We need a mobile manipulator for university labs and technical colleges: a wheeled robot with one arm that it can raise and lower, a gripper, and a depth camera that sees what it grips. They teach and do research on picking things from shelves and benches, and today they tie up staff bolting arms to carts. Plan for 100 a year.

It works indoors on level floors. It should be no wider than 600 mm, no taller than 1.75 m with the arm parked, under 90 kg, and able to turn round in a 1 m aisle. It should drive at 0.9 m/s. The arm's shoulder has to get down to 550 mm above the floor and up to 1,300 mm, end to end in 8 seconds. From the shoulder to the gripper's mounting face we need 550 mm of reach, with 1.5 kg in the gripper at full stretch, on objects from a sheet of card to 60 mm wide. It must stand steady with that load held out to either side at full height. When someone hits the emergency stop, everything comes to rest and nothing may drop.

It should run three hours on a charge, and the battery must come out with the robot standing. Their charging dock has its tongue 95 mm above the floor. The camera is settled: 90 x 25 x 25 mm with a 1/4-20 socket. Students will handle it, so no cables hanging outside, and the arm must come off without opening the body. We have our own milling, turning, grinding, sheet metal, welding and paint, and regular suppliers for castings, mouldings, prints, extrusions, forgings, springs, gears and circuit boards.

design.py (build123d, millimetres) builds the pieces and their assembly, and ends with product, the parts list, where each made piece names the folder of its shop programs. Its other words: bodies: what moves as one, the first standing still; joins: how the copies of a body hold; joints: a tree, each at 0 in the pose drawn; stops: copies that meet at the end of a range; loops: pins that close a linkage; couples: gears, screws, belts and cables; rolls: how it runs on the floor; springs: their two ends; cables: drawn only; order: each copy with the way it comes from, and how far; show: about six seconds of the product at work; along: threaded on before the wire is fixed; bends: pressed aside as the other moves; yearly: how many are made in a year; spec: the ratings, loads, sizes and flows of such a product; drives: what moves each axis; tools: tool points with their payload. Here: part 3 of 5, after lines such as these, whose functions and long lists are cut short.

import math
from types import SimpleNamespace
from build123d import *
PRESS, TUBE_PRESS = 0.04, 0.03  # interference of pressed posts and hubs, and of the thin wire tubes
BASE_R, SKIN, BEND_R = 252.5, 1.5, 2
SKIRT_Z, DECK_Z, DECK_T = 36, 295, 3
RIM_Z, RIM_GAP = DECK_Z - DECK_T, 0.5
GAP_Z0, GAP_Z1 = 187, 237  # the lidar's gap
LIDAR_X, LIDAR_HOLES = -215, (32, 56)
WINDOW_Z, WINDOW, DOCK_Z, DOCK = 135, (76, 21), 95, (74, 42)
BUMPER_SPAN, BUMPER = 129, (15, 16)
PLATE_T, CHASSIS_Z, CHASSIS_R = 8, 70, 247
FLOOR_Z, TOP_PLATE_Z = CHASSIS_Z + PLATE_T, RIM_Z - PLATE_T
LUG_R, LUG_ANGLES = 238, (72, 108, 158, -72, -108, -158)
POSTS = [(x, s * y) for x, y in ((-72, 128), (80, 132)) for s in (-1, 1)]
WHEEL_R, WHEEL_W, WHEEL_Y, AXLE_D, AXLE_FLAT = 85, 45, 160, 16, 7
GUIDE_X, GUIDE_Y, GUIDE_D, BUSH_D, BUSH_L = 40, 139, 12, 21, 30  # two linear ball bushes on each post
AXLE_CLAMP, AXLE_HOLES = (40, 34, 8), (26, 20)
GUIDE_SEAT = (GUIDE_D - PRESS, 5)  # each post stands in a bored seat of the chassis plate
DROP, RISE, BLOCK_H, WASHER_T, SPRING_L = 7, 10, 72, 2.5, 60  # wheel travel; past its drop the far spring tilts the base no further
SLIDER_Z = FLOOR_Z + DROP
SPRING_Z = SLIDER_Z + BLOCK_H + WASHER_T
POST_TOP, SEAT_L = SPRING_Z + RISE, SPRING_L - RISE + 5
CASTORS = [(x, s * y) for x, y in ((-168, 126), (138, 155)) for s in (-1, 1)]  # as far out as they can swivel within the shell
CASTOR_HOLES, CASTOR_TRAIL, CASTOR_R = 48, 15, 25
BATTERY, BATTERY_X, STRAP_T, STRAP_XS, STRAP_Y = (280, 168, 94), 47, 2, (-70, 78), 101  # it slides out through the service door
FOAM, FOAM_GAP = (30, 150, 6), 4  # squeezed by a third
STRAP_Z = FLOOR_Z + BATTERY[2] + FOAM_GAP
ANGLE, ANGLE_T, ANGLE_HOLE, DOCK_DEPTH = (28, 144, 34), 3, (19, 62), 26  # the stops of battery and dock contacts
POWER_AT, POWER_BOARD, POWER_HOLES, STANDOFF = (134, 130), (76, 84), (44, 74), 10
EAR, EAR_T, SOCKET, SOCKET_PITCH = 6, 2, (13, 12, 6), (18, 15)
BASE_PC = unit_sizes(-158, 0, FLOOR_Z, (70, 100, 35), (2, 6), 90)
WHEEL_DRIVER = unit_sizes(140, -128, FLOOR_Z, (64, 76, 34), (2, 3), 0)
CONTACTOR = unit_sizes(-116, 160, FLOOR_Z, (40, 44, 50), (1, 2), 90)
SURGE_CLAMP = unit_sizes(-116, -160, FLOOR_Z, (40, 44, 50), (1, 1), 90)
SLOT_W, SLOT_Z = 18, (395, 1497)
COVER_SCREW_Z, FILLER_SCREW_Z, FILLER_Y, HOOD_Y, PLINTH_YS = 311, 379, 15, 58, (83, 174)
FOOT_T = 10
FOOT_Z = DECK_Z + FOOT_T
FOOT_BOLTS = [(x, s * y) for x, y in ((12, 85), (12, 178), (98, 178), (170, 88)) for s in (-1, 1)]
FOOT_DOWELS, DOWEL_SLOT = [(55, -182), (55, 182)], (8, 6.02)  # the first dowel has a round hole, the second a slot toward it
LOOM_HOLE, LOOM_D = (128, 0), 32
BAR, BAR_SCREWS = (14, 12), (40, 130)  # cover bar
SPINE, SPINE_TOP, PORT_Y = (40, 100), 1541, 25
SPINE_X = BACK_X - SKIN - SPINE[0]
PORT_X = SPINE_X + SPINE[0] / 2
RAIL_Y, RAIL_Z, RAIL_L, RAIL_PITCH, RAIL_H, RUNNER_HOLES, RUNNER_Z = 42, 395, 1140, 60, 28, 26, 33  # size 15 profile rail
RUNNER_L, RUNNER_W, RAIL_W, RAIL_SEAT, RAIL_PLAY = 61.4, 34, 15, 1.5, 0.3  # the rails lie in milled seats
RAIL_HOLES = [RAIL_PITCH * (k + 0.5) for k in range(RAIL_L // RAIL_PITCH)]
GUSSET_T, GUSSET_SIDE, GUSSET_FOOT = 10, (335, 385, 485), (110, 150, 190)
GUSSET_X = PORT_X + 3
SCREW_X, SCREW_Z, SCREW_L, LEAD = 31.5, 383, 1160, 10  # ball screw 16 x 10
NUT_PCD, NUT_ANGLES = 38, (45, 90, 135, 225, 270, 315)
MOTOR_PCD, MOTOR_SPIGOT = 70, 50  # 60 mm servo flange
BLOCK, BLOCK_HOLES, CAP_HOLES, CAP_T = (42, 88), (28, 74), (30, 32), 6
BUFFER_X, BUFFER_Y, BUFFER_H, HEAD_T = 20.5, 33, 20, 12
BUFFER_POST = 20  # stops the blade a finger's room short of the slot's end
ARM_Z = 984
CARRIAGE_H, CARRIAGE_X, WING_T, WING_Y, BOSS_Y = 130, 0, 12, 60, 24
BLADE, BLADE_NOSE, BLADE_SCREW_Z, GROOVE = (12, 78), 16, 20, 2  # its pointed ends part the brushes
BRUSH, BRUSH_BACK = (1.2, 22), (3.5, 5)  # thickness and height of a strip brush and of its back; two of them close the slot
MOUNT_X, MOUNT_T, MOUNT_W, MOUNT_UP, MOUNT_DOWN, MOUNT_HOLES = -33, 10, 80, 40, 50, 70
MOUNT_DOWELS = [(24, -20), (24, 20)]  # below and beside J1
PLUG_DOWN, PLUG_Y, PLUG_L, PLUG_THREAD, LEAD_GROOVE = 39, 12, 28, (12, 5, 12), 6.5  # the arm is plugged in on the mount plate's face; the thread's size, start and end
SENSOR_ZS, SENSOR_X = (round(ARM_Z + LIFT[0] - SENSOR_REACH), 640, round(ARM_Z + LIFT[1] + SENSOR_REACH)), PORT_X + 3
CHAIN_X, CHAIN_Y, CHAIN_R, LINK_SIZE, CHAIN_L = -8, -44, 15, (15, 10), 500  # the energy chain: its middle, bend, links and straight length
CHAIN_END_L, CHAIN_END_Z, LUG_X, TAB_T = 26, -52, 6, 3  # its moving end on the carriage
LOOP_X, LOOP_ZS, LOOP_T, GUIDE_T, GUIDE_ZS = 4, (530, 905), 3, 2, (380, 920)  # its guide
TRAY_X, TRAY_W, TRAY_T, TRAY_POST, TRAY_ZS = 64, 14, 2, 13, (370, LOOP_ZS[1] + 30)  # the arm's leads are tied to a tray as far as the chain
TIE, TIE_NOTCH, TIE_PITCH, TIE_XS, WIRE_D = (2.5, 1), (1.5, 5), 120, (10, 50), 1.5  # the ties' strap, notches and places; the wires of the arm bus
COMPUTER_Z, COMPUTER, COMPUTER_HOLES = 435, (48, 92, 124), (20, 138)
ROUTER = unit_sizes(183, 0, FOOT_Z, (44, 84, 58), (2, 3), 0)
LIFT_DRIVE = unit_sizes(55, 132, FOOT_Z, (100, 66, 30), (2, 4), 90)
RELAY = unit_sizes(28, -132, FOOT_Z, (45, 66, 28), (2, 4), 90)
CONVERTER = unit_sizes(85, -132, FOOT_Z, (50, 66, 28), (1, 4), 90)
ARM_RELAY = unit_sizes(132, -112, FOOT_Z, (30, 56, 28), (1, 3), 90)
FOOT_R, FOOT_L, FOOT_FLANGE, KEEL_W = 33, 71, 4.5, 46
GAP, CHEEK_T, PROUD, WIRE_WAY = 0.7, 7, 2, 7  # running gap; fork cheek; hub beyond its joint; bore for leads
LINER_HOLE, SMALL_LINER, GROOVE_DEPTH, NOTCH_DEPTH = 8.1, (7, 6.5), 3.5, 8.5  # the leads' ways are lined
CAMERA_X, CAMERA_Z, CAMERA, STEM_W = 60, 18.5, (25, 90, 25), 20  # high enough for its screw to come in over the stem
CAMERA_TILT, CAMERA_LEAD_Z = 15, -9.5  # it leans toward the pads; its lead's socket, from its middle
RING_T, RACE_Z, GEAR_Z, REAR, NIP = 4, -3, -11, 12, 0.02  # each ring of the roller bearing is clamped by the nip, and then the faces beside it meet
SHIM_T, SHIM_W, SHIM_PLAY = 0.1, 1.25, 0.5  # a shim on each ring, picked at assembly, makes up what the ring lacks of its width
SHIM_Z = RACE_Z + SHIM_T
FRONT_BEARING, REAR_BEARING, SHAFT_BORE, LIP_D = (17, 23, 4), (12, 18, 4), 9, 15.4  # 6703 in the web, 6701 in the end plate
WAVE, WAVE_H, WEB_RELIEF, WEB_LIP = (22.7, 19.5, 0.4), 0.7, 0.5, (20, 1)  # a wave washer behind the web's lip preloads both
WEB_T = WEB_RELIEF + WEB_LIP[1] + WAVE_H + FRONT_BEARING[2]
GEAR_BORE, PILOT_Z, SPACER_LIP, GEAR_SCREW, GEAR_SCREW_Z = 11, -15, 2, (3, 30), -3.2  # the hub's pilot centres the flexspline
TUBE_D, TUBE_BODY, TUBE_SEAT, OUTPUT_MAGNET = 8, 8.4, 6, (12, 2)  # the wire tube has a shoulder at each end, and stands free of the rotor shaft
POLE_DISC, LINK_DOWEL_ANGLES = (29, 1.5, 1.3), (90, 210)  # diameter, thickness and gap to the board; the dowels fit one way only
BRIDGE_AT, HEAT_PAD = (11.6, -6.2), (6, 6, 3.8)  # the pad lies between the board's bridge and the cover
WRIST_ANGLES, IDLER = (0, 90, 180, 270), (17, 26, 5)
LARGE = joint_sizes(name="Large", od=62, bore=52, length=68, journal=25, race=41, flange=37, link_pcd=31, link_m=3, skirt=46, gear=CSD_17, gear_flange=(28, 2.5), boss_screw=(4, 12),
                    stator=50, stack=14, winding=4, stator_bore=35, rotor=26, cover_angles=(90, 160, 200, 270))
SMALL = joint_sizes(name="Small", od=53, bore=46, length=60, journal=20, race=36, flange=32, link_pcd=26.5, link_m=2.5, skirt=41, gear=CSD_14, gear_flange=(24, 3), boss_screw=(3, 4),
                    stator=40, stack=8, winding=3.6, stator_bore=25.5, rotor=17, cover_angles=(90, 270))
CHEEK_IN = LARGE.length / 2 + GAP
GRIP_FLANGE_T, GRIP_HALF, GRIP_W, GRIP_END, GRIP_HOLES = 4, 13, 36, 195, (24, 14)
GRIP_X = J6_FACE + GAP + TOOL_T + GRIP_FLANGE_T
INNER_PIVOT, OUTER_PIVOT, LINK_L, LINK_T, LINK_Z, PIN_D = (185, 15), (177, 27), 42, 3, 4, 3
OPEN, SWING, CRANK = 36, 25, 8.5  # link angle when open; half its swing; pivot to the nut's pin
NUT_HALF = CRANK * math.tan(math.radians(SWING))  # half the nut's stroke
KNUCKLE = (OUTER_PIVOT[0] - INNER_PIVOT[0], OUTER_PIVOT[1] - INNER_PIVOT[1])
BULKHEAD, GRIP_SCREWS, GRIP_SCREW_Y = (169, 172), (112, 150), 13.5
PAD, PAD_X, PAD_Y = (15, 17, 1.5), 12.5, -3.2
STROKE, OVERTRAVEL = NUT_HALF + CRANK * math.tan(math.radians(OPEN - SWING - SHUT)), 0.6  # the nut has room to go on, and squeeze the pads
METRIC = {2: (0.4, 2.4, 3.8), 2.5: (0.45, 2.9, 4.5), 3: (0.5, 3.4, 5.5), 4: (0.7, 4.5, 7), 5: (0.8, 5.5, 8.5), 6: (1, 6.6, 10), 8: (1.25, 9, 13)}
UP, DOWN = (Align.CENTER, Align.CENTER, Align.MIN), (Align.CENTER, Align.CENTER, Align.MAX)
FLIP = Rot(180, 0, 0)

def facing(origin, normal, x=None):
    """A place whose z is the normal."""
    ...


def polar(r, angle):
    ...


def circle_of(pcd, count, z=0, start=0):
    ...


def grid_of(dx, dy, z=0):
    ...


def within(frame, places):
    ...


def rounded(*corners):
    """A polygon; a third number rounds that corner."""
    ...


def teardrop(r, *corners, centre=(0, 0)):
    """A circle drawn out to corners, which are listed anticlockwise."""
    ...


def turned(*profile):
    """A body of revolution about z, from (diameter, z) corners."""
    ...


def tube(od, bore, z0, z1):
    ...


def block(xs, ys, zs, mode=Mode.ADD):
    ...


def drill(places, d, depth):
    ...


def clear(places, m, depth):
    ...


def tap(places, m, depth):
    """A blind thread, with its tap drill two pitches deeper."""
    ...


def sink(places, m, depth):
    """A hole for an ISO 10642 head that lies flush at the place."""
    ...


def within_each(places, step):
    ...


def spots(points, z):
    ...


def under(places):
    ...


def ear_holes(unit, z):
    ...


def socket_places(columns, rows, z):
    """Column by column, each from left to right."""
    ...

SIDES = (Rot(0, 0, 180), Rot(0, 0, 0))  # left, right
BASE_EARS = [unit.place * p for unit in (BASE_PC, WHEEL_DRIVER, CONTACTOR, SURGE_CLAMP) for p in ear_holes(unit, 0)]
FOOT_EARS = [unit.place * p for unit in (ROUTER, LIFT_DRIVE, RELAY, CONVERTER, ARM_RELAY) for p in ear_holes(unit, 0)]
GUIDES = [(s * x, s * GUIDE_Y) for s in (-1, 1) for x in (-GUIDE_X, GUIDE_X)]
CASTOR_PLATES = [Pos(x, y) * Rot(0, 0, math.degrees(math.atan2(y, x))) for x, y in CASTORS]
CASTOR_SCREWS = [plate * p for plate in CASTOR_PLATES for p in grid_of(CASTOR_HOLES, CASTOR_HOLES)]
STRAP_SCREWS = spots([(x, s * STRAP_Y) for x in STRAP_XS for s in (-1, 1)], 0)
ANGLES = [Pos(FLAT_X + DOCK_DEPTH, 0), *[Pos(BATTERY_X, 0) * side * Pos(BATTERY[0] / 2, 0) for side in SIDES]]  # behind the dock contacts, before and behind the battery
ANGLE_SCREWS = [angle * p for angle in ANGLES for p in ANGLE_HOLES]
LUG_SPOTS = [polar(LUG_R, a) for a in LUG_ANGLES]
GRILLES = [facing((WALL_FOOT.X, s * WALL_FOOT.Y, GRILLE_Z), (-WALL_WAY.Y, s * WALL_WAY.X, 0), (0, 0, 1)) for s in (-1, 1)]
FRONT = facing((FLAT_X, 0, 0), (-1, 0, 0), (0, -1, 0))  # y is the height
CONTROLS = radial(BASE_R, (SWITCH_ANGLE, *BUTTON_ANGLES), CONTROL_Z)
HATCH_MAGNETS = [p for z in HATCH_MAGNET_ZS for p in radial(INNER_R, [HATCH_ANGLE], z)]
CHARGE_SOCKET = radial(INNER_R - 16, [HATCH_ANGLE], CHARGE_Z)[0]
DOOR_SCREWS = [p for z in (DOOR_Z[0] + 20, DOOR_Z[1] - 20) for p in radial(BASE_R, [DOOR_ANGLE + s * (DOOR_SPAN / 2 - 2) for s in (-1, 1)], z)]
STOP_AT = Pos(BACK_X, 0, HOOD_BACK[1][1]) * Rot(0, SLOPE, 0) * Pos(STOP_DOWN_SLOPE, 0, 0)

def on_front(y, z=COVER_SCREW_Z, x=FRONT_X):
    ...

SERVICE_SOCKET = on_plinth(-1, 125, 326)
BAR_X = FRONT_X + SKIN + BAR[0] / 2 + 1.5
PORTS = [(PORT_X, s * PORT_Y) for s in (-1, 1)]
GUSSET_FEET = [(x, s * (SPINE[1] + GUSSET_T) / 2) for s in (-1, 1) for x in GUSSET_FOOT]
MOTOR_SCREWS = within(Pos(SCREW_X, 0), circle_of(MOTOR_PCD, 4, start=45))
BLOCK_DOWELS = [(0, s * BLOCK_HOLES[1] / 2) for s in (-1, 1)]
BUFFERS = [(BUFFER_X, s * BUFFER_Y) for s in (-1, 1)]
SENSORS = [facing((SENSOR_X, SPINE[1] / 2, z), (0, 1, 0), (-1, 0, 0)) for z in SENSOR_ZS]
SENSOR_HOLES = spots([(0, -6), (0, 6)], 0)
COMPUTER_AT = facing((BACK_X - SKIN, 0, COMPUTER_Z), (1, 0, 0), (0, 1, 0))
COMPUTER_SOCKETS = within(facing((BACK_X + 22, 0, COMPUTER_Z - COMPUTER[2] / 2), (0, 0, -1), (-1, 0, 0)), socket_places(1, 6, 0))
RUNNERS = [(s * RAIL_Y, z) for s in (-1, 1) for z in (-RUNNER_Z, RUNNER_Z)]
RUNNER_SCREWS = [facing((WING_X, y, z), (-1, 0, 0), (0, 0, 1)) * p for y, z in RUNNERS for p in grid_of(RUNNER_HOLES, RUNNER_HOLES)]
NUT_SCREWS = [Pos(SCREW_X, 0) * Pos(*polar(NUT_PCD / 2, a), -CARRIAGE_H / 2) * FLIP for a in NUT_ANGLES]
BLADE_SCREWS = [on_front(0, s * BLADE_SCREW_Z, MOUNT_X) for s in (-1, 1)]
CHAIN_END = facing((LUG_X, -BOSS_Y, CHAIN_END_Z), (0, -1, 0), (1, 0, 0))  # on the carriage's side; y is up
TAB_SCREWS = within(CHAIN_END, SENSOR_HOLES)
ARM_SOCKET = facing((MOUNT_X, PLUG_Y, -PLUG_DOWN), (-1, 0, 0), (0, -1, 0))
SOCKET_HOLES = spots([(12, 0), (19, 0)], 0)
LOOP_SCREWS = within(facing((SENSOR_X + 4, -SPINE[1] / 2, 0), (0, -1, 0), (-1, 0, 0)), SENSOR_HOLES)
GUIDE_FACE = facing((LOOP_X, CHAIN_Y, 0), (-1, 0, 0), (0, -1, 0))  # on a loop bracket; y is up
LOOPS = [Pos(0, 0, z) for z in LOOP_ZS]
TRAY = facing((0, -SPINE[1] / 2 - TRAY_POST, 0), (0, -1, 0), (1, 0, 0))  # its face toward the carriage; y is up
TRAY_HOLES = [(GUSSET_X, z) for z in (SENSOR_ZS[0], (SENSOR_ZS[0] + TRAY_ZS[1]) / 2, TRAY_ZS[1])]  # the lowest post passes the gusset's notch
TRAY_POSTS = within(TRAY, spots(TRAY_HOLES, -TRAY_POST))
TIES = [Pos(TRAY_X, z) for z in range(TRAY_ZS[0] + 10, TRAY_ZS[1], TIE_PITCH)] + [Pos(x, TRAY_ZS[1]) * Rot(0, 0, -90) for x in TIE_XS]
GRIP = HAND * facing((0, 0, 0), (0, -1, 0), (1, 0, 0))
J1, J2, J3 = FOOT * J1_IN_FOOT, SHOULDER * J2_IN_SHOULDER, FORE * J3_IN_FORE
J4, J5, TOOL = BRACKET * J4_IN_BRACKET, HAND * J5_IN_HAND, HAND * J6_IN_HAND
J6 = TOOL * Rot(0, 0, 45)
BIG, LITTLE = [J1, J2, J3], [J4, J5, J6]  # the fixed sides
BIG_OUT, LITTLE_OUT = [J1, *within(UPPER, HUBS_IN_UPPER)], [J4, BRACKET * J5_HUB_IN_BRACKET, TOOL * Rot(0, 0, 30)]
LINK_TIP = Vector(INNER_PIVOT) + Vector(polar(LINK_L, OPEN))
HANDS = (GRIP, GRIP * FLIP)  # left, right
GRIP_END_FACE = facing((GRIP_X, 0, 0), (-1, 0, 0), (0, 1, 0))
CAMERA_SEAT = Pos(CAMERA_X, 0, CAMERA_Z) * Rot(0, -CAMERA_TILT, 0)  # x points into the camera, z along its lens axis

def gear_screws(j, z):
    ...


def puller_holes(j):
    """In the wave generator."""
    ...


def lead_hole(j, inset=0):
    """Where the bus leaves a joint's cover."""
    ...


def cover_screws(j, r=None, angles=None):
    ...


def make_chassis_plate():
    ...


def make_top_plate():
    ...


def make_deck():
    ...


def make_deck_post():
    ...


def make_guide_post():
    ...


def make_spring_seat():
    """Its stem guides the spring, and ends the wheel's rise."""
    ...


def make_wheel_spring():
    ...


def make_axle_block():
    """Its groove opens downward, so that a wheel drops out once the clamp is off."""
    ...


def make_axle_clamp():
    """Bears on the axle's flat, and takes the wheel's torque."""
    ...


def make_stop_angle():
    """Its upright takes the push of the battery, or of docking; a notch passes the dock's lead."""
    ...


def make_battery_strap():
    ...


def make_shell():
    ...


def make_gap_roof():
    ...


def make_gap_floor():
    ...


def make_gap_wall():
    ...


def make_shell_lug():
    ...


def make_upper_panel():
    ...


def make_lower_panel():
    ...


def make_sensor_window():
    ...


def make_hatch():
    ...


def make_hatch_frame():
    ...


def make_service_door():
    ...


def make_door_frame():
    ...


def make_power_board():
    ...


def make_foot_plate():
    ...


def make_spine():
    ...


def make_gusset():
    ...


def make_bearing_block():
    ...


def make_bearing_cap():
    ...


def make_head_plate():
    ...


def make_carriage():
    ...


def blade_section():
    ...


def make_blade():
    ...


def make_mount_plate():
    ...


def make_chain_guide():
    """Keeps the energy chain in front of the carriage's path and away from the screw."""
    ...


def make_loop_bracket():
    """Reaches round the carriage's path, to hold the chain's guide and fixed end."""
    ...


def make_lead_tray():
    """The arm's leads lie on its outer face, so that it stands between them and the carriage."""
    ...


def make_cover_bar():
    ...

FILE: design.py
def make_gripper_half():
    edge = [(GRIP_X, GRIP_W / 2), (153, GRIP_W / 2, 25), (169, 38, 8), (184, 38, 7), (190, 20, 20), (GRIP_END, 8, 10)]
    post = INNER_PIVOT[0] + NUT_HALF + 3  # stops the nut when the fingers are open
    with BuildPart() as half:
        with BuildSketch():
            add(rounded(*edge, *[(x, -y, *r) for x, y, *r in edge[::-1]]))
        extrude(amount=GRIP_HALF)
        with BuildSketch():  # room for the links
            Polygon((BULKHEAD[1], -45), (200, -45), (200, -3), (post, -3), (post, 3), (200, 3), (200, 45), (BULKHEAD[1], 45), align=None)
        extrude(amount=LINK_Z + LINK_T + 0.2, mode=Mode.SUBTRACT)
        with BuildSketch():  # the motor, and a groove for its flange
            with Locations((135, 0)):
                RectangleRounded(2 * (BULKHEAD[0] - 135), 16.1, 2)
            with Locations((BULKHEAD[0] - 2.05, 0)):
                SlotOverall(27, 4.1, rotation=90)
        extrude(amount=8, mode=Mode.SUBTRACT)
        block((GRIP_X, BULKHEAD[1]), (-2.6, 2.6), (0, 2.6), Mode.SUBTRACT)  # lead and spindle
        drill(under(spots([(x, s * y) for x, y in (INNER_PIVOT, OUTER_PIVOT) for s in (-1, 1)], 0)), PIN_D + 0.04, GRIP_HALF)
        sink(spots([(x, GRIP_SCREW_Y) for x in GRIP_SCREWS], GRIP_HALF), 3, GRIP_HALF)
        tap(under(spots([(x, -GRIP_SCREW_Y) for x in GRIP_SCREWS], 0)), 3, 9)
        tap([GRIP_END_FACE * Pos(s * GRIP_HOLES[0] / 2, -GRIP_HOLES[1] / 2) for s in (-1, 1)], 3, 8)
    return half.part


def link_plate(tail):
    with BuildPart() as link:
        with BuildSketch():
            with Locations((LINK_L / 2, 0)):
                SlotCenterToCenter(LINK_L, 7.4)
            if tail:  # a fork round the nut's pin
                with Locations(Rot(0, 0, SWING - OPEN - 90) * Pos(5.5, 0)):
                    Rectangle(11, 7.4)
                with Locations(Rot(0, 0, SWING - OPEN - 90) * Pos(11, 0)):
                    SlotCenterToCenter(6, PIN_D + 0.1, mode=Mode.SUBTRACT)
        extrude(amount=LINK_T)
        drill(spots([(0, 0), (LINK_L, 0)], LINK_T), PIN_D - 0.02, LINK_T)
    return link.part


def make_inner_link():
    return link_plate(True)


def make_outer_link():
    return link_plate(False)


def make_finger():
    start, end = PAD_X - PAD[0] / 2, PAD_X + PAD[0] / 2
    with BuildPart() as finger:
        with BuildSketch():
            add(rounded((-3, PAD_Y - 0.6, 2), (start, PAD_Y), (start, 6, 0), (KNUCKLE[0] + 1, KNUCKLE[1] + 6, 4), (KNUCKLE[0] - 6, KNUCKLE[1] + 0.5, 4)))
        extrude(amount=LINK_Z - 0.1, both=True)
        with BuildSketch():
            Polygon((start, PAD_Y), (end, PAD_Y), (end, PAD_Y + 3), (start, PAD_Y + 6), align=None)
        extrude(amount=PAD[1] / 2, both=True)
        drill(spots([(0, 0), KNUCKLE], LINK_Z), PIN_D + 0.04, 2 * LINK_Z)
    return finger.part


def make_finger_pad():
    with BuildPart() as pad:
        Box(*PAD, align=UP)
    return pad.part


def make_gripper_nut():
    back, y = BULKHEAD[1] + OVERTRAVEL + NUT_HALF - INNER_PIVOT[0], INNER_PIVOT[1] - CRANK
    with BuildPart() as nut:
        block((back, 3), (-y - 3.2, y + 3.2), (0.1 - LINK_Z, LINK_Z - 0.1))
        drill(spots([(0, -y), (0, y)], LINK_Z), PIN_D - 0.02, 2 * LINK_Z)
        drill([facing((3, 0, 0), (1, 0, 0))], 4, 3 - back)
    return nut.part


# ---------------------------------------------------------------- bought parts
def screw(head, m, length):
    """The head's profile, a shank and a hexagon socket."""
    with BuildPart() as body:
        add(turned(*head, (m, 0.12 * m - length), (0.76 * m, -length), (0, -length)))
        with BuildSketch(Plane.XY.offset(head[0][1])):
            RegularPolygon(0.31 * m, 6, major_radius=False)
        extrude(amount=-0.35 * m, mode=Mode.SUBTRACT)
    return body.part


def cap_screw(m, length):
    d = METRIC[m][2]
    return screw([(0, m), (0.9 * d, m), (d, 0.9 * m), (d, 0), (m, 0)], m, length)


def sunk_screw(m, length):
    return screw([(0, 0), (2.24 * m, 0), (m, -0.62 * m)], m, length)


def button_screw(m, length):
    return screw([(0, 0.55 * m), (0.8 * m, 0.55 * m), (1.7 * m, 0.23 * m), (1.9 * m, 0.08 * m), (1.9 * m, 0), (m, 0)], m, length)


def cone_screw(m, length):
    """ISO 4027, with a point of 90 degrees."""
    with BuildPart() as body:
        add(turned((0, 0), (0.8 * m, 0), (m, -0.1 * m), (m, 0.375 * m - length), (0.25 * m, -length), (0, -length)))
        with BuildSketch():
            RegularPolygon(m / 4, 6, major_radius=False)
        extrude(amount=-0.6 * m, mode=Mode.SUBTRACT)
    return body.part


def dowel(d, length):
    return turned((0, 0), (d - 0.6, 0), (d, 0.3), (d, length - 0.3), (d - 0.6, length), (0, length))


def bearing_inner(bore, od, width):
    return tube(bore + 0.32 * (od - bore), bore, 0, width)


def bearing_outer(bore, od, width):
    inside, face = bore + 0.32 * (od - bore) + 0.1, od - 0.32 * (od - bore)
    return turned((inside, 0.3), (face, 0.3), (face, 0), (od, 0), (od, width), (face, width), (face, width - 0.3), (inside, width - 0.3))


def ball_row(bore, od, width, play):
    return tube(od - 1.8 + 2 * play, bore + 1, width / 4 - play, 3 * width / 4 + play)


def rotor_bearing_inner(sizes):
    with BuildPart() as ring:
        add(bearing_inner(*sizes))
        add(ball_row(*sizes, 0))
    return ring.part


def rotor_bearing_outer(sizes):
    with BuildPart() as ring:
        add(bearing_outer(*sizes))
        add(ball_row(*sizes, 0.03), mode=Mode.SUBTRACT)
    return ring.part


def make_wave_washer():
    rise = (WAVE_H - WAVE[2]) / 2
    outside, inside = (Edge.make_spline([(*polar(d / 2, a), rise + rise * math.cos(math.radians(3 * a))) for a in range(0, 360, 10)], periodic=True) for d in WAVE[:2])
    with BuildPart() as washer:
        extrude(Face.make_surface_from_curves(inside, outside), amount=WAVE[2], dir=(0, 0, 1))
    return washer.part


def make_rotor_magnet():
    """Its steel hub, bored H7, is pressed on the shaft with a sleeve, up to the rear bearing's inner ring."""
    (d, t, gap), bore, hub = POLE_DISC, REAR_BEARING[0] - PRESS, REAR_BEARING[0] + 2
    length = LARGE.rear - LARGE.board - gap
    return turned((bore, 0), (d, 0), (d, t), (hub, t), (hub, length), (bore, length))


def roller_ring(j, side):
    """One ring of the crossed roller bearing; the rollers lie in the vee between them."""
    pitch, d, mid = (j.journal + j.race) / 2 + 0.2 * side, j.race if side > 0 else j.journal, (RACE_Z + GEAR_Z) / 2
    return turned((d, RACE_Z), (pitch, RACE_Z), (pitch, mid + 1.5), (pitch - 3, mid), (pitch, mid - 1.5), (pitch, GEAR_Z), (d, GEAR_Z))


def shim_diameters(j, side):
    bore = j.race - SHIM_PLAY - 2 * SHIM_W if side > 0 else j.journal + SHIM_PLAY
    return bore + 2 * SHIM_W, bore


def roller_shim(j, side):
    """Lies on the front of the outer or the inner ring, clear of the corner of its seat."""
    return tube(*shim_diameters(j, side), RACE_Z, SHIM_Z)


def circular_spline(j):
    with BuildPart() as spline:
        add(tube(j.gear.od - 0.02, j.gear.cup + 0.2, j.web, j.spline))
        clear(gear_screws(j, j.spline), GEAR_SCREW[0], j.gear.width)
    return spline.part


def flexspline(j):
    (boss, t), cup, wall = j.gear.boss, j.gear.cup, 0.4
    floor = j.face - t
    with BuildPart() as spline:
        add(turned((GEAR_BORE, j.face), (boss, j.face), (boss, floor + wall), (cup, floor + wall), (cup, j.web), (cup - 2 * wall, j.web), (cup - 2 * wall, floor), (GEAR_BORE, floor)))
        clear(circle_of(j.gear.boss_pcd, j.gear.boss_holes, j.face), j.boss_screw[0], t)
    return spline.part


def wave_generator(j):
    with BuildPart() as cam:
        add(tube(j.gear.cup - 0.9, j.gear.cam_bore, j.web, j.web + j.gear.cam_width))
        drill(puller_holes(j), 3, j.gear.cam_width)
    return cam.part


def stator_stack(j):
    return tube(j.stator - 0.05, j.stator_bore, j.stack_end, j.stack_top)


def stator_winding(j):
    return tube(j.stator - 4.6, j.stator_bore + 1.5, 0, j.winding)


def motor_rotor(j):
    return tube(j.stator_bore - 1, j.rotor, j.stack_end, j.stack_top)


def make_hub_motor_axle():
    with BuildPart() as axle:  # z runs outward from the wheel's inner face
        add(turned((7, -42), (AXLE_D - 1, -42), (AXLE_D - 0.03, -41.5), (AXLE_D - 0.03, -4), (22, -4), (22, 8), (120, 8), (120, WHEEL_W - 8), (0, WHEEL_W - 8), (0, 0), (7, 0)))
        block((AXLE_FLAT, AXLE_D), (-10, 10), (-42, -4), Mode.SUBTRACT)
    return axle.part


def make_hub_motor_wheel():
    w = WHEEL_W
    with BuildPart() as wheel:
        add(turned((22.2, 2), (130, 2), (134, 0), (2 * WHEEL_R, 0), (2 * WHEEL_R, w), (134, w), (130, w - 2), (0, w - 2), (0, w - 7.8), (121, w - 7.8), (121, 7.8), (22.2, 7.8)))
        fillet([e for e in wheel.edges().filter_by(GeomType.CIRCLE) if e.radius > WHEEL_R - 1], 6)
    return wheel.part


def make_castor_plate():
    with BuildPart() as plate:
        with BuildSketch():
            RectangleRounded(60, 60, 5)
        extrude(amount=-2)
        add(turned((0, -2), (29, -2), (37, -5.6), (8, -5.6), (8, -12.2), (11.6, -12.2), (7.2, -14), (0, -14)))  # ball race and king pin
        drill(grid_of(CASTOR_HOLES, CASTOR_HOLES), 6.2, 2)
    return plate.part


def make_castor_fork():
    axle = CASTOR_R - CHASSIS_Z
    with BuildPart() as fork:
        with BuildSketch(Plane.XZ):
            add(teardrop(7.8, (20, -10), (-20, -10), (-20, -18), centre=(CASTOR_TRAIL, axle)))
        extrude(amount=14.5, both=True)
        block((-50, 50), (-12.5, 12.5), (-CHASSIS_Z, -12), Mode.SUBTRACT)
        add(tube(40, 8.2, -10, -5.8))
        drill([Pos()], 8.2, 12)
        with Locations(facing((CASTOR_TRAIL, 0, axle), (0, 1, 0))):
            Cylinder(3, 36)
    return fork.part


def make_castor_wheel():
    with BuildPart() as wheel:
        add(turned((6.2, -12.3), (15, -12.3), (15, -10), (2 * CASTOR_R, -10), (2 * CASTOR_R, 10), (15, 10), (15, 12.3), (6.2, 12.3)))
        fillet([e for e in wheel.edges().filter_by(GeomType.CIRCLE) if e.radius > CASTOR_R - 1], 3.2)
    return wheel.part


def make_battery():
    rear = BATTERY[0] / 2
    with BuildPart() as battery:
        Box(*BATTERY, align=UP)
        fillet(battery.edges().filter_by(Axis.X), 3)
        chamfer(battery.faces().sort_by(Axis.X)[0].edges(), 2.5)  # leads it under the pads
        with BuildSketch(Plane.XY.offset(44)):  # handle
            with Locations((rear, 0)):
                RectangleRounded(64, 104, 14)
                RectangleRounded(48, 88, 6, mode=Mode.SUBTRACT)
        extrude(amount=12)
        block((rear, rear + 10), (-18, 18), (68, 88))  # keyed sockets for power and main switch
    return battery.part

def electronic_unit(unit):
    """A case with two ears, and a keyed socket on top for each lead."""
    with BuildPart() as case:
        Box(*unit.size, align=UP)
        fillet(case.edges().filter_by(Axis.Z), 3)
        with Locations(*socket_places(*unit.sockets, unit.size[2])):
            Box(*SOCKET, align=DOWN, mode=Mode.SUBTRACT)
        with BuildSketch():
            SlotCenterToCenter(unit.size[unit.ears // 90] + 2 * EAR, 10, rotation=unit.ears)
        extrude(amount=EAR_T)
        clear(ear_holes(unit, EAR_T), 4, EAR_T)
    return case.part


def make_chain_moving_end():
    """A block as wide as the chain, on a tab that is screwed to the carriage's side."""
    x = CHAIN_X - LUG_X
    with BuildPart() as end:
        block((x - LINK_SIZE[0] / 2, x + LINK_SIZE[0] / 2), (-CHAIN_END_L / 2, CHAIN_END_L / 2), (0, LINK_SIZE[1]))
        block((x, 4), (-CHAIN_END_L / 2 + 3, CHAIN_END_L / 2 - 3), (0, TAB_T))
        clear(within(Pos(0, 0, TAB_T), SENSOR_HOLES), 3, TAB_T)
        with Locations((x, 0, LINK_SIZE[1] / 2)):
            Box(7, CHAIN_END_L, 7, mode=Mode.SUBTRACT)
    return end.part


def make_chain_fixed_end():
    middle = LOOP_X - GUIDE_T - CHAIN_X
    with BuildPart() as end:
        block((CHAIN_R - LINK_SIZE[1] / 2, CHAIN_R + LINK_SIZE[1] / 2), (-CHAIN_END_L / 2, CHAIN_END_L / 2), (0, middle + LINK_SIZE[0] / 2))
        block((-4, CHAIN_R), (-CHAIN_END_L / 2 + 3, CHAIN_END_L / 2 - 3), (0, TAB_T))
        clear(within(Pos(0, 0, TAB_T), SENSOR_HOLES), 3, TAB_T)
        with Locations((CHAIN_R, 0, middle)):
            Box(7, CHAIN_END_L, 7, mode=Mode.SUBTRACT)
    return end.part


def make_arm_socket():
    """The contacts are crimped to the carriage's leads, and snap into it from behind."""
    m, start, end = PLUG_THREAD
    with BuildPart() as socket:
        extrude(teardrop(7, (23, -4, 2), (23, 4, 2)), amount=EAR_T)
        add(turned((0, 0), (m + 2, 0), (m + 2, start), (m, start), (m, end), (m - 2.5, end), (m - 2.5, start), (0, start)))
        clear(within(Pos(0, 0, EAR_T), SOCKET_HOLES), 3, EAR_T)
    return socket.part


def make_arm_plug():
    m, start, end = PLUG_THREAD
    return turned((0, start + 0.2), (m - 2.6, start + 0.2), (m - 2.6, end + 0.5), (m, end + 0.5), (m, start), (m + 2.5, start), (m + 2.5, end + 4), (m, end + 4), (m - 2, PLUG_L), (0, PLUG_L))


def make_slot_lip():
    """A strip brush, whose bristles reach to the middle of the slot."""
    ends = (SLOT_Z[0] + 1, SLOT_Z[1] - 1)
    with BuildPart() as lip:
        block((-BRUSH[0] / 2, BRUSH[0] / 2), (0, BRUSH[1]), ends)
        block((-BRUSH_BACK[0] / 2, BRUSH_BACK[0] / 2), (BRUSH[1] - BRUSH_BACK[1], BRUSH[1]), ends)
        with BuildSketch(Plane.YZ):
            with Locations((-0.2, ARM_Z)):
                add(blade_section())
        extrude(amount=BRUSH[0], both=True, mode=Mode.SUBTRACT)
    return lip.part


def make_cable_tie():
    w, high = TRAY_W / 2 - TIE_NOTCH[0], TRAY_T + WIRE_D
    with BuildPart() as tie:
        with BuildSketch(Plane.XZ):
            with Locations((0, high / 2)):
                RectangleRounded(2 * (w + TIE[1]), high + 2 * TIE[1], TIE[1])
                Rectangle(2 * w, high, mode=Mode.SUBTRACT)
        extrude(amount=TIE[0] / 2, both=True)
        block((-w - 4.6, -w - TIE[1]), (-2.35, 2.35), (-0.5, high + 0.5))  # the head
    return tie.part


def make_battery_pad():
    with BuildPart() as pad:
        Box(*FOAM, align=DOWN)
    return pad.part


def make_loom_grommet():
    return turned((LOOM_D - 3, 2), (LOOM_D + 3, 2), (LOOM_D + 3, 0), (LOOM_D, 0), (LOOM_D, -FOOT_T), (LOOM_D + 3, -FOOT_T), (LOOM_D + 3, -FOOT_T - 2), (LOOM_D - 3, -FOOT_T - 2))


def liner(length):
    return tube(TUBE_D, WIRE_WAY, -length, 0)


def make_computer():
    with BuildPart() as computer:
        Box(COMPUTER[1], COMPUTER[2], COMPUTER[0], align=UP)
        with Locations((0, 0, COMPUTER[0])):
            with GridLocations(8, 1, 11, 1):  # fins
                Box(4.5, COMPUTER[2], 10, align=DOWN, mode=Mode.SUBTRACT)
        Box(40, COMPUTER_HOLES[1] + 12, 3, align=UP)
        clear(grid_of(*COMPUTER_HOLES, 3), 4, 3)
        with Locations(*within(COMPUTER_AT.inverse(), COMPUTER_SOCKETS)):
            Box(*SOCKET, align=DOWN, mode=Mode.SUBTRACT)
    return computer.part


def make_lidar():
    with BuildPart() as lidar:
        with BuildSketch():
            RectangleRounded(46, 68, 6)
        extrude(amount=4)
        add(turned((0, 4), (46, 4), (46, 12), (44, 13), (41, 45), (38, 47), (0, 47)))
        with Locations(*grid_of(*LIDAR_HOLES, 4)):
            Cylinder(4, 4, align=UP)
        drill(under(grid_of(*LIDAR_HOLES)), 3, 6)
    return lidar.part


def make_dock_block():
    with BuildPart() as dock:
        Box(*DOCK, DOCK_DEPTH, align=DOWN)
        with Locations((0, 0, -6)):
            Box(DOCK[0] + 12, DOCK[1] + 8, 3, align=DOWN)
        with BuildSketch():  # a funnel that leads the dock's tongue to the contacts
            Rectangle(DOCK[0] - 13, DOCK[1] - 7)
        with BuildSketch(Plane.XY.offset(-20)):
            Rectangle(34, 14)
        loft(mode=Mode.SUBTRACT)
        with Locations((-9, 0, -20), (9, 0, -20)):
            Cylinder(3, 5, align=UP)
        corners = grid_of(DOCK[0] - 6.5, DOCK[1] - 6.5)  # the screws of its bezel
        drill(corners, 4.6, 2)
        with Locations(*within_each(corners, Pos(0, 0, -2))):
            add(cap_screw(2, 1))
    return dock.part


def make_dock_sensor():
    with BuildPart() as sensor:
        Box(74, 20, 12, align=DOWN)
        with Locations((-22, 0), (0, 0), (22, 0)):
            Cylinder(4, 3, align=UP)
    return sensor.part


def make_bumper():
    with BuildPart() as bumper:
        with BuildSketch(Plane.XZ.rotated((0, 0, 180 - BUMPER_SPAN / 2))):
            add(rounded((BASE_R, 0), (BASE_R + BUMPER[0], 0, 5), (BASE_R + BUMPER[0], BUMPER[1], 7), (BASE_R, BUMPER[1])))
        revolve(axis=Axis.Z, revolution_arc=BUMPER_SPAN)
    return bumper.part


def make_main_switch():
    with BuildPart() as switch:
        add(turned((0, 6), (33, 6), (36, 3), (36, 0), (22, 0), (22, -14), (21, -14), (21, -36), (0, -36)))
        with BuildSketch(Plane.XY.offset(6)):
            SlotOverall(30, 13)
        with BuildSketch(Plane.XY.offset(20)):  # the wing stands upright, and is highest at its top
            with Locations((9, 0)):
                SlotOverall(12, 6)
        loft()
    return switch.part


def make_push_button():
    return turned((0, 1.2), (17, 1.2), (17, 0.8), (18, 0.8), (18, 1.5), (23.5, 1.5), (25, 0.5), (25, 0), (22, 0), (22, -14), (20, -14), (20, -30), (0, -30))


def make_socket():
    return turned((0, 1), (11, 1), (11, 5), (18, 5), (19, 4), (19, 0), (16, 0), (16, -9), (14, -9), (14, -16), (0, -16))


def make_stop_button():
    """The collar, its threaded neck, and the two contact blocks."""
    return turned((0, 5), (18.3, 5), (18.3, 11), (28, 11), (29.5, 10), (29.5, 0), (22, 0), (22, -13), (21, -13), (21, -47), (0, -47))


def make_stop_head():
    with BuildPart() as head:
        add(turned((0, 5), (18, 5), (18, 22), (40, 22), (40, 32), (34, 36.5), (20, 39), (0, 39)))
        drill(circle_of(42, 18, 39), 4, 17)
    return head.part


def make_antenna():
    return turned((0, 195), (6, 195), (7.5, 193), (10, 60), (12.5, 40), (12.5, 0), (6.35, 0), (6.35, -9), (0, -9))


def make_rail(length=RAIL_L, play=0):
    w, waist = RAIL_W / 2 + play, 5.5 + play
    half = [(w, 0), (w, 6.75), (waist, 8.7), (waist, 10.2), (w, 12), (w, 15 + play)]
    with BuildPart() as rail:
        with BuildSketch(Plane.YZ):
            Polygon(*half, *[(-y, z) for y, z in half[::-1]], align=None)
        extrude(amount=length)
        if not play:
            holes = spots([(x, 0) for x in RAIL_HOLES], 15)
            clear(holes, 4, 15)
            drill(holes, 7.5, 5.3)
    return rail.part


def make_runner():
    with BuildPart() as runner:
        block((-19.7, 19.7), (-RUNNER_W / 2, RUNNER_W / 2), (4.3, RAIL_H))
        block((-RUNNER_L / 2, RUNNER_L / 2), (-16.5, 16.5), (4.3, RAIL_H - 1.2))
        add(Pos(-40, 0) * make_rail(80, 0.1), mode=Mode.SUBTRACT)
        drill(grid_of(RUNNER_HOLES, RUNNER_HOLES, RAIL_H), 4, 5)
    return runner.part


def make_ball_screw():
    top = SCREW_L
    return turned((0, -51), (10, -51), (10, -36), (12, -36), (12, 0), (16, 0), (16, top), (10, top), (10, top + 11), (0, top + 11))


def make_ball_nut():
    with BuildPart() as nut:
        add(turned((16, -10), (48, -10), (48, 0), (27.98, 0), (27.98, 47), (16, 47)))
        block((-20, 20), (-30, 30), (-10, 47), Mode.INTERSECT)
        clear([Pos(*polar(NUT_PCD / 2, a)) for a in NUT_ANGLES], 5, 10)
    return nut.part


def make_lift_motor():
    with BuildPart() as motor:
        with BuildSketch():
            RectangleRounded(60, 60, 4)
        extrude(amount=-118)
        with Locations(*circle_of(MOTOR_PCD + 4, 4, -8, 45)):  # room for the screws
            Box(14, 14, 110, align=DOWN, mode=Mode.SUBTRACT)
        Cylinder(MOTOR_SPIGOT / 2 - 0.01, 3, align=UP)
        drill([Pos(0, 0, 3)], 14.2, 60)
        clear(circle_of(MOTOR_PCD, 4, 0, 45), 5, 8)
    return motor.part


def make_coupling():
    return turned((14, 0), (30, 0), (30, 35), (10, 35), (10, 19), (14, 19))


def make_buffer():
    return turned((0, BUFFER_H), (13, BUFFER_H), (15, BUFFER_H - 1), (15, 0), (4, 0), (4, -5.5), (0, -5.5))


def make_lift_sensor():
    with BuildPart() as sensor:
        block((-8, SENSOR_X - SPINE_X + 3), (-10, 10), (0, 8))  # it sees a runner pass
        clear(within(Pos(0, 0, 8), SENSOR_HOLES), 3, 8)
    return sensor.part


def standoff(m, flats, length):
    with BuildPart() as body:
        with BuildSketch():
            RegularPolygon(flats / 2, 6, major_radius=False)
        extrude(amount=length)
        Cylinder(m / 2, 2 * m, align=DOWN)
        drill([Pos(0, 0, length)], m, 7)
    return body.part


def make_camera():
    with BuildPart() as camera:
        with BuildSketch(Plane.XY.offset(-CAMERA[2] / 2)):
            RectangleRounded(CAMERA[0], CAMERA[1], 10)
        extrude(amount=CAMERA[2])
        fillet(camera.edges().group_by(Axis.Z)[0], 3)
        with BuildSketch(Plane.XY.offset(CAMERA[2] / 2)):
            RectangleRounded(CAMERA[0] - 2, CAMERA[1] - 2, 9)
        extrude(amount=-1, mode=Mode.SUBTRACT)
        drill([on_front(0, 0, -CAMERA[0] / 2)], 6.35, 7)  # 1/4-20
        drill([on_front(0, CAMERA_LEAD_Z, -CAMERA[0] / 2)], 3.5, 4)  # MMCX socket
    return camera.part


def make_camera_glass():
    with BuildPart() as glass:
        with BuildSketch():
            RectangleRounded(CAMERA[0] - 2, CAMERA[1] - 2, 9)
        extrude(amount=-1)
        drill(spots([(0, y) for y in (-32, -17, 12, 33)], 0), 8, 0.4)  # lenses and projector
    return glass.part


def make_heat_pad():
    with BuildPart() as pad:
        Box(*HEAT_PAD, align=UP)
    return pad.part


def make_gripper_motor():
    with BuildPart() as motor:  # z = 0 is the flange's face
        Cylinder(8, 58, align=DOWN)
        Box(16, 22, 4, align=DOWN)
        drill([Pos()], 4.2, 12)
    return motor.part


# ---------------------------------------------------------------- assembly
LIFTED, ON_SCREW = Pos(0, 0, ARM_Z), Pos(SCREW_X, 0, SCREW_Z)
SLIDERS = [side * Pos(0, GUIDE_Y, WHEEL_R) for side in SIDES]
AXLES = [side * facing((0, WHEEL_Y, WHEEL_R), (0, 1, 0), (0, 0, -1)) for side in SIDES]
AXLE_CLAMPS = within_each(SLIDERS, Pos(0, 0, -AXLE_FLAT - AXLE_CLAMP[2]))
STRAPS = [(x, 0) for x in STRAP_XS]
CASTOR_AT = spots(CASTORS, CHASSIS_Z)
CASTOR_AXLE = facing((CASTOR_TRAIL, 0, CASTOR_R - CHASSIS_Z), (0, 1, 0))
RAILS = [facing((SPINE_X, s * RAIL_Y, RAIL_Z), (-1, 0, 0), (0, 0, 1)) for s in (-1, 1)]
GUIDE_SCREWS = [[loop * GUIDE_FACE * Pos(0, 0, GUIDE_T) * p for p in SENSOR_HOLES] for loop in LOOPS]
SIZES = [LARGE] * 3 + [SMALL] * 3
FIXED, OUTPUTS = BIG + LITTLE, BIG_OUT + LITTLE_OUT
FRONT_BEARINGS = [m * Pos(0, 0, j.web - WEB_T) for m, j in zip(FIXED, SIZES)]
REAR_BEARINGS = [m * Pos(0, 0, j.rear) for m, j in zip(FIXED, SIZES)]
POLE_DISCS = [m * Pos(0, 0, j.board + POLE_DISC[2]) for m, j in zip(FIXED, SIZES)]
BOARDS = [m * Pos(0, 0, j.board) * FLIP for m, j in zip(FIXED, SIZES)]
IDLERS = within_each(BIG[1:], Pos(0, 0, -CHEEK_IN - LARGE.length / 2 - IDLER[2]))
RADIAL_SCREWS = [within(J1, cover_screws(LARGE, FOOT_R)), within(J2, cover_screws(LARGE)), within(J3, cover_screws(LARGE)),
                 within(J4, cover_screws(SMALL, angles=WRIST_ANGLES)), within(J5, cover_screws(SMALL)), within(J6, cover_screws(SMALL, angles=WRIST_ANGLES))]
NOTCH_FLOOR = Pos(0, 0, NOTCH_DEPTH - LARGE.length) * FLIP
COVER_HOLES = [*within_each(BIG, lead_hole(LARGE, 0.35)), J5 * lead_hole(SMALL, 0.35)]
FINGERS = within_each(HANDS, Pos(LINK_TIP))
GRIP_NUT = GRIP * Pos(INNER_PIVOT[0] + NUT_HALF, 0)
GRIP_MOTOR = GRIP * facing((BULKHEAD[0], 0, 0), (1, 0, 0), (0, 0, 1))
CAMERA_AT = TOOL * CAMERA_SEAT * Pos(CAMERA[0] / 2, 0)
BEHIND_SHELL = Pos(0, 0, -SKIN - 0.39)  # a flat nut meets the curved sheet at its rim


def each(places, piece):
    return [place * piece for place in places]


def winding_places(frames, j):
    return [m * Pos(0, 0, z) for m in frames for z in (j.stack_top, j.stack_end - j.winding)]


def link_places(pivot):
    return [hand * Pos(*pivot, z) * Rot(0, 0, OPEN) for hand in HANDS for z in (-LINK_Z - LINK_T, LINK_Z)]


if __name__ == "__main__":
    assembly = Compound(children=[
        Pos(0, 0, CHASSIS_Z) * make_chassis_plate(),  # Chassis plate-1
        *each(spots(POSTS, FLOOR_Z), make_deck_post()),  # Deck post
        *each(spots(GUIDES, FLOOR_Z - GUIDE_SEAT[1]), make_guide_post()),  # Guide post
        *each(under(spots(POSTS, CHASSIS_Z)), cap_screw(8, 20)),  # Post screw
        *each(under(spots(GUIDES, CHASSIS_Z)), cap_screw(6, 12)),  # Guide screw
        *each(SLIDERS, make_axle_block()),  # Axle block
        *each([p for z in (SLIDER_Z + 0.5, SLIDER_Z + BLOCK_H - BUSH_L - 0.5) for p in spots(GUIDES, z)], tube(BUSH_D - 0.02, GUIDE_D + 0.04, 0, BUSH_L)),  # Guide bush
        *each(spots(GUIDES, SPRING_Z - WASHER_T), tube(24, 13, 0, WASHER_T)),  # Spring washer
        *each(spots(GUIDES, POST_TOP), make_spring_seat()),  # Spring seat
        *each(spots(GUIDES, POST_TOP + SEAT_L), cap_screw(6, 65)),  # Seat screw
        *each(spots(GUIDES, SPRING_Z), make_wheel_spring()),  # Wheel spring
        *each(AXLES, make_hub_motor_axle()),  # Hub motor stator
        *each(AXLES, make_hub_motor_wheel()),  # Hub motor wheel
        *each(AXLE_CLAMPS, make_axle_clamp()),  # Axle clamp
        *each([clamp * p for clamp in AXLE_CLAMPS for p in under(grid_of(*AXLE_HOLES))], cap_screw(5, 16)),  # Axle screw
        *each(within(Pos(0, 0, CHASSIS_Z), CASTOR_PLATES), make_castor_plate()),  # Castor plate
        *each(CASTOR_AT, make_castor_fork()),  # Castor fork
        *each(within_each(CASTOR_AT, CASTOR_AXLE), make_castor_wheel()),  # Castor wheel
        *each(under(within(Pos(0, 0, CHASSIS_Z - 2), CASTOR_SCREWS)), cap_screw(6, 8)),  # Castor screw
        *each(within(Pos(0, 0, FLOOR_Z), ANGLES), make_stop_angle()),  # Stop angle
        *each(within(Pos(0, 0, FLOOR_Z + ANGLE_T), ANGLE_SCREWS), cap_screw(5, 10)),  # Angle screw
        Pos(BATTERY_X, 0, FLOOR_Z) * make_battery(),  # Battery-1
        *each(spots(STRAPS, FLOOR_Z), make_battery_strap()),  # Battery strap
        *each(spots(STRAPS, STRAP_Z), make_battery_pad()),  # Battery pad
        *each(within(Pos(0, 0, FLOOR_Z + STRAP_T), STRAP_SCREWS), cap_screw(5, 8)),  # Strap screw
        BASE_PC.place * electronic_unit(BASE_PC),  # Base computer-1
        WHEEL_DRIVER.place * electronic_unit(WHEEL_DRIVER),  # Wheel driver-1
        CONTACTOR.place * electronic_unit(CONTACTOR),  # Contactor-1
        SURGE_CLAMP.place * electronic_unit(SURGE_CLAMP),  # Surge clamp-1
        *each(within(Pos(0, 0, EAR_T), BASE_EARS), cap_screw(4, 8)),  # Base unit screw
        *each(within(Pos(*POWER_AT), grid_of(*POWER_HOLES, FLOOR_Z)), standoff(3, 5.5, STANDOFF)),  # Standoff
        Pos(*POWER_AT, FLOOR_Z + STANDOFF) * make_power_board(),  # Power board-1
        *each(within(Pos(*POWER_AT), grid_of(*POWER_HOLES, FLOOR_Z + STANDOFF + 1.6)), cap_screw(3, 6)),  # Power board screw
        Pos() * make_shell(),  # Shell-1
        Pos(0, 0, GAP_Z0 - SKIN) * make_gap_floor(),  # Gap floor-1
        Pos() * make_gap_wall(),  # Gap wall-1
        Pos(0, 0, GAP_Z1) * make_gap_roof(),  # Gap roof-1
        *each([Rot(0, 0, a) * Pos(LUG_R, 0, FLOOR_Z) for a in LUG_ANGLES], make_shell_lug()),  # Shell lug
        *each(under(spots(LUG_SPOTS, CHASSIS_Z)), cap_screw(4, 12)),  # Lug screw
        Pos() * make_door_frame(),  # Door frame-1
        Pos() * make_service_door(),  # Service door-1
        *each(DOOR_SCREWS, button_screw(3, 5)),  # Service door screw
        Pos() * make_upper_panel(),  # Upper panel-1
        Pos() * make_lower_panel(),  # Lower panel-1
        FRONT * Pos(0, WINDOW_Z, -2) * make_sensor_window(),  # Sensor window-1
        FRONT * Pos(0, WINDOW_Z, -6) * make_dock_sensor(),  # Dock sensor-1
        FRONT * Pos(0, DOCK_Z) * make_dock_block(),  # Dock contacts-1
        Pos(LIDAR_X, 0, GAP_Z0) * make_lidar(),  # Lidar-1
        *each(under(within(Pos(LIDAR_X, 0), grid_of(*LIDAR_HOLES, GAP_Z0 - SKIN))), cap_screw(3, 6)),  # Lidar screw
        *each(within_each(GRILLES, Pos(0, 0, -SKIN)), turned((0, -0.8), (29, -0.8), (29, 0), (36, 0), (36, -2), (20, -5.5), (0, -5.5))),  # Loudspeaker
        CONTROLS[0] * make_main_switch(),  # Main switch-1
        *each(CONTROLS[1:], make_push_button()),  # Push button
        *each([*within_each(CONTROLS, BEHIND_SHELL), STOP_AT * Pos(0, 0, -SKIN)], tube(28, 22, -3.5, 0)),  # Switch nut
        Pos() * make_hatch_frame(),  # Hatch frame-1
        *each(within_each(HATCH_MAGNETS, Pos(0, 0, -3.1)), dowel(8, 3)),  # Hatch magnet
        Pos() * make_hatch(),  # Hatch-1
        *each([CHARGE_SOCKET, SERVICE_SOCKET], make_socket()),  # Socket
        *each([CHARGE_SOCKET * Pos(0, 0, -2), SERVICE_SOCKET * Pos(0, 0, -SKIN)], tube(20, 16, -3, 0)),  # Socket nut
        Pos(0, 0, SKIRT_Z) * make_bumper(),  # Bumper-1
        Pos(0, 0, TOP_PLATE_Z) * make_top_plate(),  # Top plate-1
        *each(spots(POSTS, RIM_Z), sunk_screw(8, 20)),  # Top plate screw
        *each(spots(FOOT_DOWELS, TOP_PLATE_Z), dowel(6, 20)),  # Foot dowel
        Pos(0, 0, RIM_Z) * make_deck(),  # Deck-1
        Pos(0, 0, DECK_Z) * make_foot_plate(),  # Foot plate-1
        *each(spots(FOOT_BOLTS, FOOT_Z), cap_screw(8, 22)),  # Foot bolt
        Pos(*LOOM_HOLE, FOOT_Z) * make_loom_grommet(),  # Loom grommet-1
        Pos(PORT_X, 0, FOOT_Z) * make_spine(),  # Spine-1
        *each(under(spots(PORTS, DECK_Z)), sunk_screw(8, 30)),  # Spine screw
        *each(spots(PORTS, SPINE_TOP + HEAD_T), button_screw(8, 30)),  # Head screw
        *each([facing((0, y, FOOT_Z), (0, -1, 0), (1, 0, 0)) for y in (-SPINE[1] / 2, SPINE[1] / 2 + GUSSET_T)], make_gusset()),  # Gusset
        *each([facing((GUSSET_X, s * (SPINE[1] / 2 + GUSSET_T), z), (0, s, 0)) for s in (-1, 1) for z in GUSSET_SIDE], cap_screw(6, 16)),  # Gusset screw
        *each(under(spots(GUSSET_FEET, DECK_Z) + within(Pos(SCREW_X, 0), grid_of(*BLOCK_HOLES, DECK_Z))), sunk_screw(6, 20)),  # Foot plate screw
        *each(RAILS, make_rail()),  # Rail
        *each([rail * Pos(x, 0, 9.7) for rail in RAILS for x in RAIL_HOLES], cap_screw(4, 16)),  # Rail screw
        *each([facing((SPINE_X, y, ARM_Z + z), (-1, 0, 0), (0, 0, 1)) for y, z in RUNNERS], make_runner()),  # Runner
        *each(SENSORS, make_lift_sensor()),  # Lift sensor
        *each([p * Pos(0, 0, 8) * q for p in SENSORS for q in SENSOR_HOLES], cap_screw(3, 12)),  # Sensor screw
        *each(LOOPS, make_loop_bracket()),  # Loop bracket
        *each([loop * p * Pos(0, 0, LOOP_T) for loop in LOOPS for p in LOOP_SCREWS], cap_screw(3, 8)),  # Loop bracket screw
        GUIDE_FACE * make_chain_guide(),  # Chain guide-1
        *each(GUIDE_SCREWS[0], button_screw(3, 5)),  # Chain guide screw
        LOOPS[1] * GUIDE_FACE * Pos(0, 0, GUIDE_T) * make_chain_fixed_end(),  # Chain fixed end-1
        LIFTED * CHAIN_END * make_chain_moving_end(),  # Chain moving end-1
        *each(within_each(within(LIFTED, TAB_SCREWS) + GUIDE_SCREWS[1], Pos(0, 0, TAB_T)), button_screw(3, 8)),  # Chain screw
        *each(TRAY_POSTS, standoff(3, 5.5, TRAY_POST)),  # Tray post
        TRAY * make_lead_tray(),  # Lead tray-1
        *each(within(TRAY, spots(TRAY_HOLES, TRAY_T)), button_screw(3, 8)),  # Tray screw
        *each(within(TRAY, TIES), make_cable_tie()),  # Cable tie
        COMPUTER_AT * make_computer(),  # Main computer-1
        *each(within(COMPUTER_AT, grid_of(*COMPUTER_HOLES, 3)), cap_screw(4, 8)),  # Computer screw
        ROUTER.place * electronic_unit(ROUTER),  # Router-1
        LIFT_DRIVE.place * electronic_unit(LIFT_DRIVE),  # Lift drive-1
        RELAY.place * electronic_unit(RELAY),  # Safety relay-1
        CONVERTER.place * electronic_unit(CONVERTER),  # Converter-1
        ARM_RELAY.place * electronic_unit(ARM_RELAY),  # Arm relay-1
        *each(within(Pos(0, 0, EAR_T), FOOT_EARS), cap_screw(4, 8)),  # Foot unit screw
        Pos(SCREW_X, 0, FOOT_Z) * make_bearing_block(),  # Bearing block-1
        *each(within(Pos(SCREW_X, 0), spots(BLOCK_DOWELS, FOOT_Z - 6)), dowel(6, 16)),  # Block dowel
        *each(within(ON_SCREW, [Pos(0, 0, -16), Pos(0, 0, -8)]), bearing_inner(12, 28, 8)),  # Thrust bearing inner
        *each(within(ON_SCREW, [Pos(0, 0, -16), Pos(0, 0, -8)]), bearing_outer(12, 28, 8)),  # Thrust bearing outer
        ON_SCREW * make_bearing_cap(),  # Bearing cap-1
        *each(within(ON_SCREW, grid_of(*CAP_HOLES, CAP_T)), sunk_screw(4, 14)),  # Cap screw
        ON_SCREW * make_ball_screw(),  # Ball screw-1
        ON_SCREW * tube(16, 12.1, -22, -16),  # Screw spacer-1
        ON_SCREW * tube(20, 12, -30, -22),  # Lock nut-1
        Pos(SCREW_X, 0, SCREW_Z - 71) * make_coupling(),  # Coupling-1
        Pos(SCREW_X, 0, DECK_Z) * make_lift_motor(),  # Lift motor-1
        Pos(SCREW_X, 0, DECK_Z) * turned((0, -56.8), (14, -56.8), (14, 30), (0, 30)),  # Lift motor shaft-1
        *each(under(within(Pos(0, 0, DECK_Z - 8), MOTOR_SCREWS)), cap_screw(5, 16)),  # Motor screw
        Pos(0, 0, SPINE_TOP) * make_head_plate(),  # Head plate-1
        ON_SCREW * Pos(0, 0, SCREW_L) * bearing_inner(10, 26, 8),  # Head bearing inner-1
        ON_SCREW * Pos(0, 0, SCREW_L) * bearing_outer(10, 26, 8),  # Head bearing outer-1
        *each(under(spots(BUFFERS, SPINE_TOP)), standoff(4, 7, BUFFER_POST)),  # Buffer post
        *each(spots(BUFFERS, SCREW_Z + CAP_T) + under(spots(BUFFERS, SPINE_TOP - BUFFER_POST)), make_buffer()),  # Buffer
        Pos(SCREW_X, 0, ARM_Z - CARRIAGE_H / 2) * make_ball_nut(),  # Ball nut-1
        *each(within(LIFTED, within_each(NUT_SCREWS, Pos(0, 0, 10))), cap_screw(5, 20)),  # Nut screw
        LIFTED * make_carriage(),  # Carriage-1

        *each(within(LIFTED, RUNNER_SCREWS), cap_screw(4, 16)),  # Runner screw
        LIFTED * make_blade(),  # Blade-1
        LIFTED * on_front(0, 0, MOUNT_X + MOUNT_T - GROOVE) * liner(27),  # Blade liner-1
        LIFTED * make_mount_plate(),  # Mount plate-1
        *each([LIFTED * on_front(y, -down, MOUNT_X + 6) for down, y in MOUNT_DOWELS], dowel(4, 12)),  # Mount dowel
        *each(within(LIFTED, BLADE_SCREWS), sunk_screw(6, 45)),  # Blade screw
        LIFTED * ARM_SOCKET * make_arm_socket(),  # Arm socket-1
        *each(within(LIFTED * ARM_SOCKET * Pos(0, 0, EAR_T), SOCKET_HOLES), button_screw(3, 6)),  # Arm socket screw
        LIFTED * ARM_SOCKET * make_arm_plug(),  # Arm plug-1
        *each(within(Pos(0, 0, COVER_SCREW_Z), [FLIP, Pos()]), make_cover_bar()),  # Cover bar
        *each(spots([(BAR_X, s * y) for s in (-1, 1) for y in BAR_SCREWS], FOOT_Z + BAR[1]), cap_screw(4, 20)),  # Bar screw
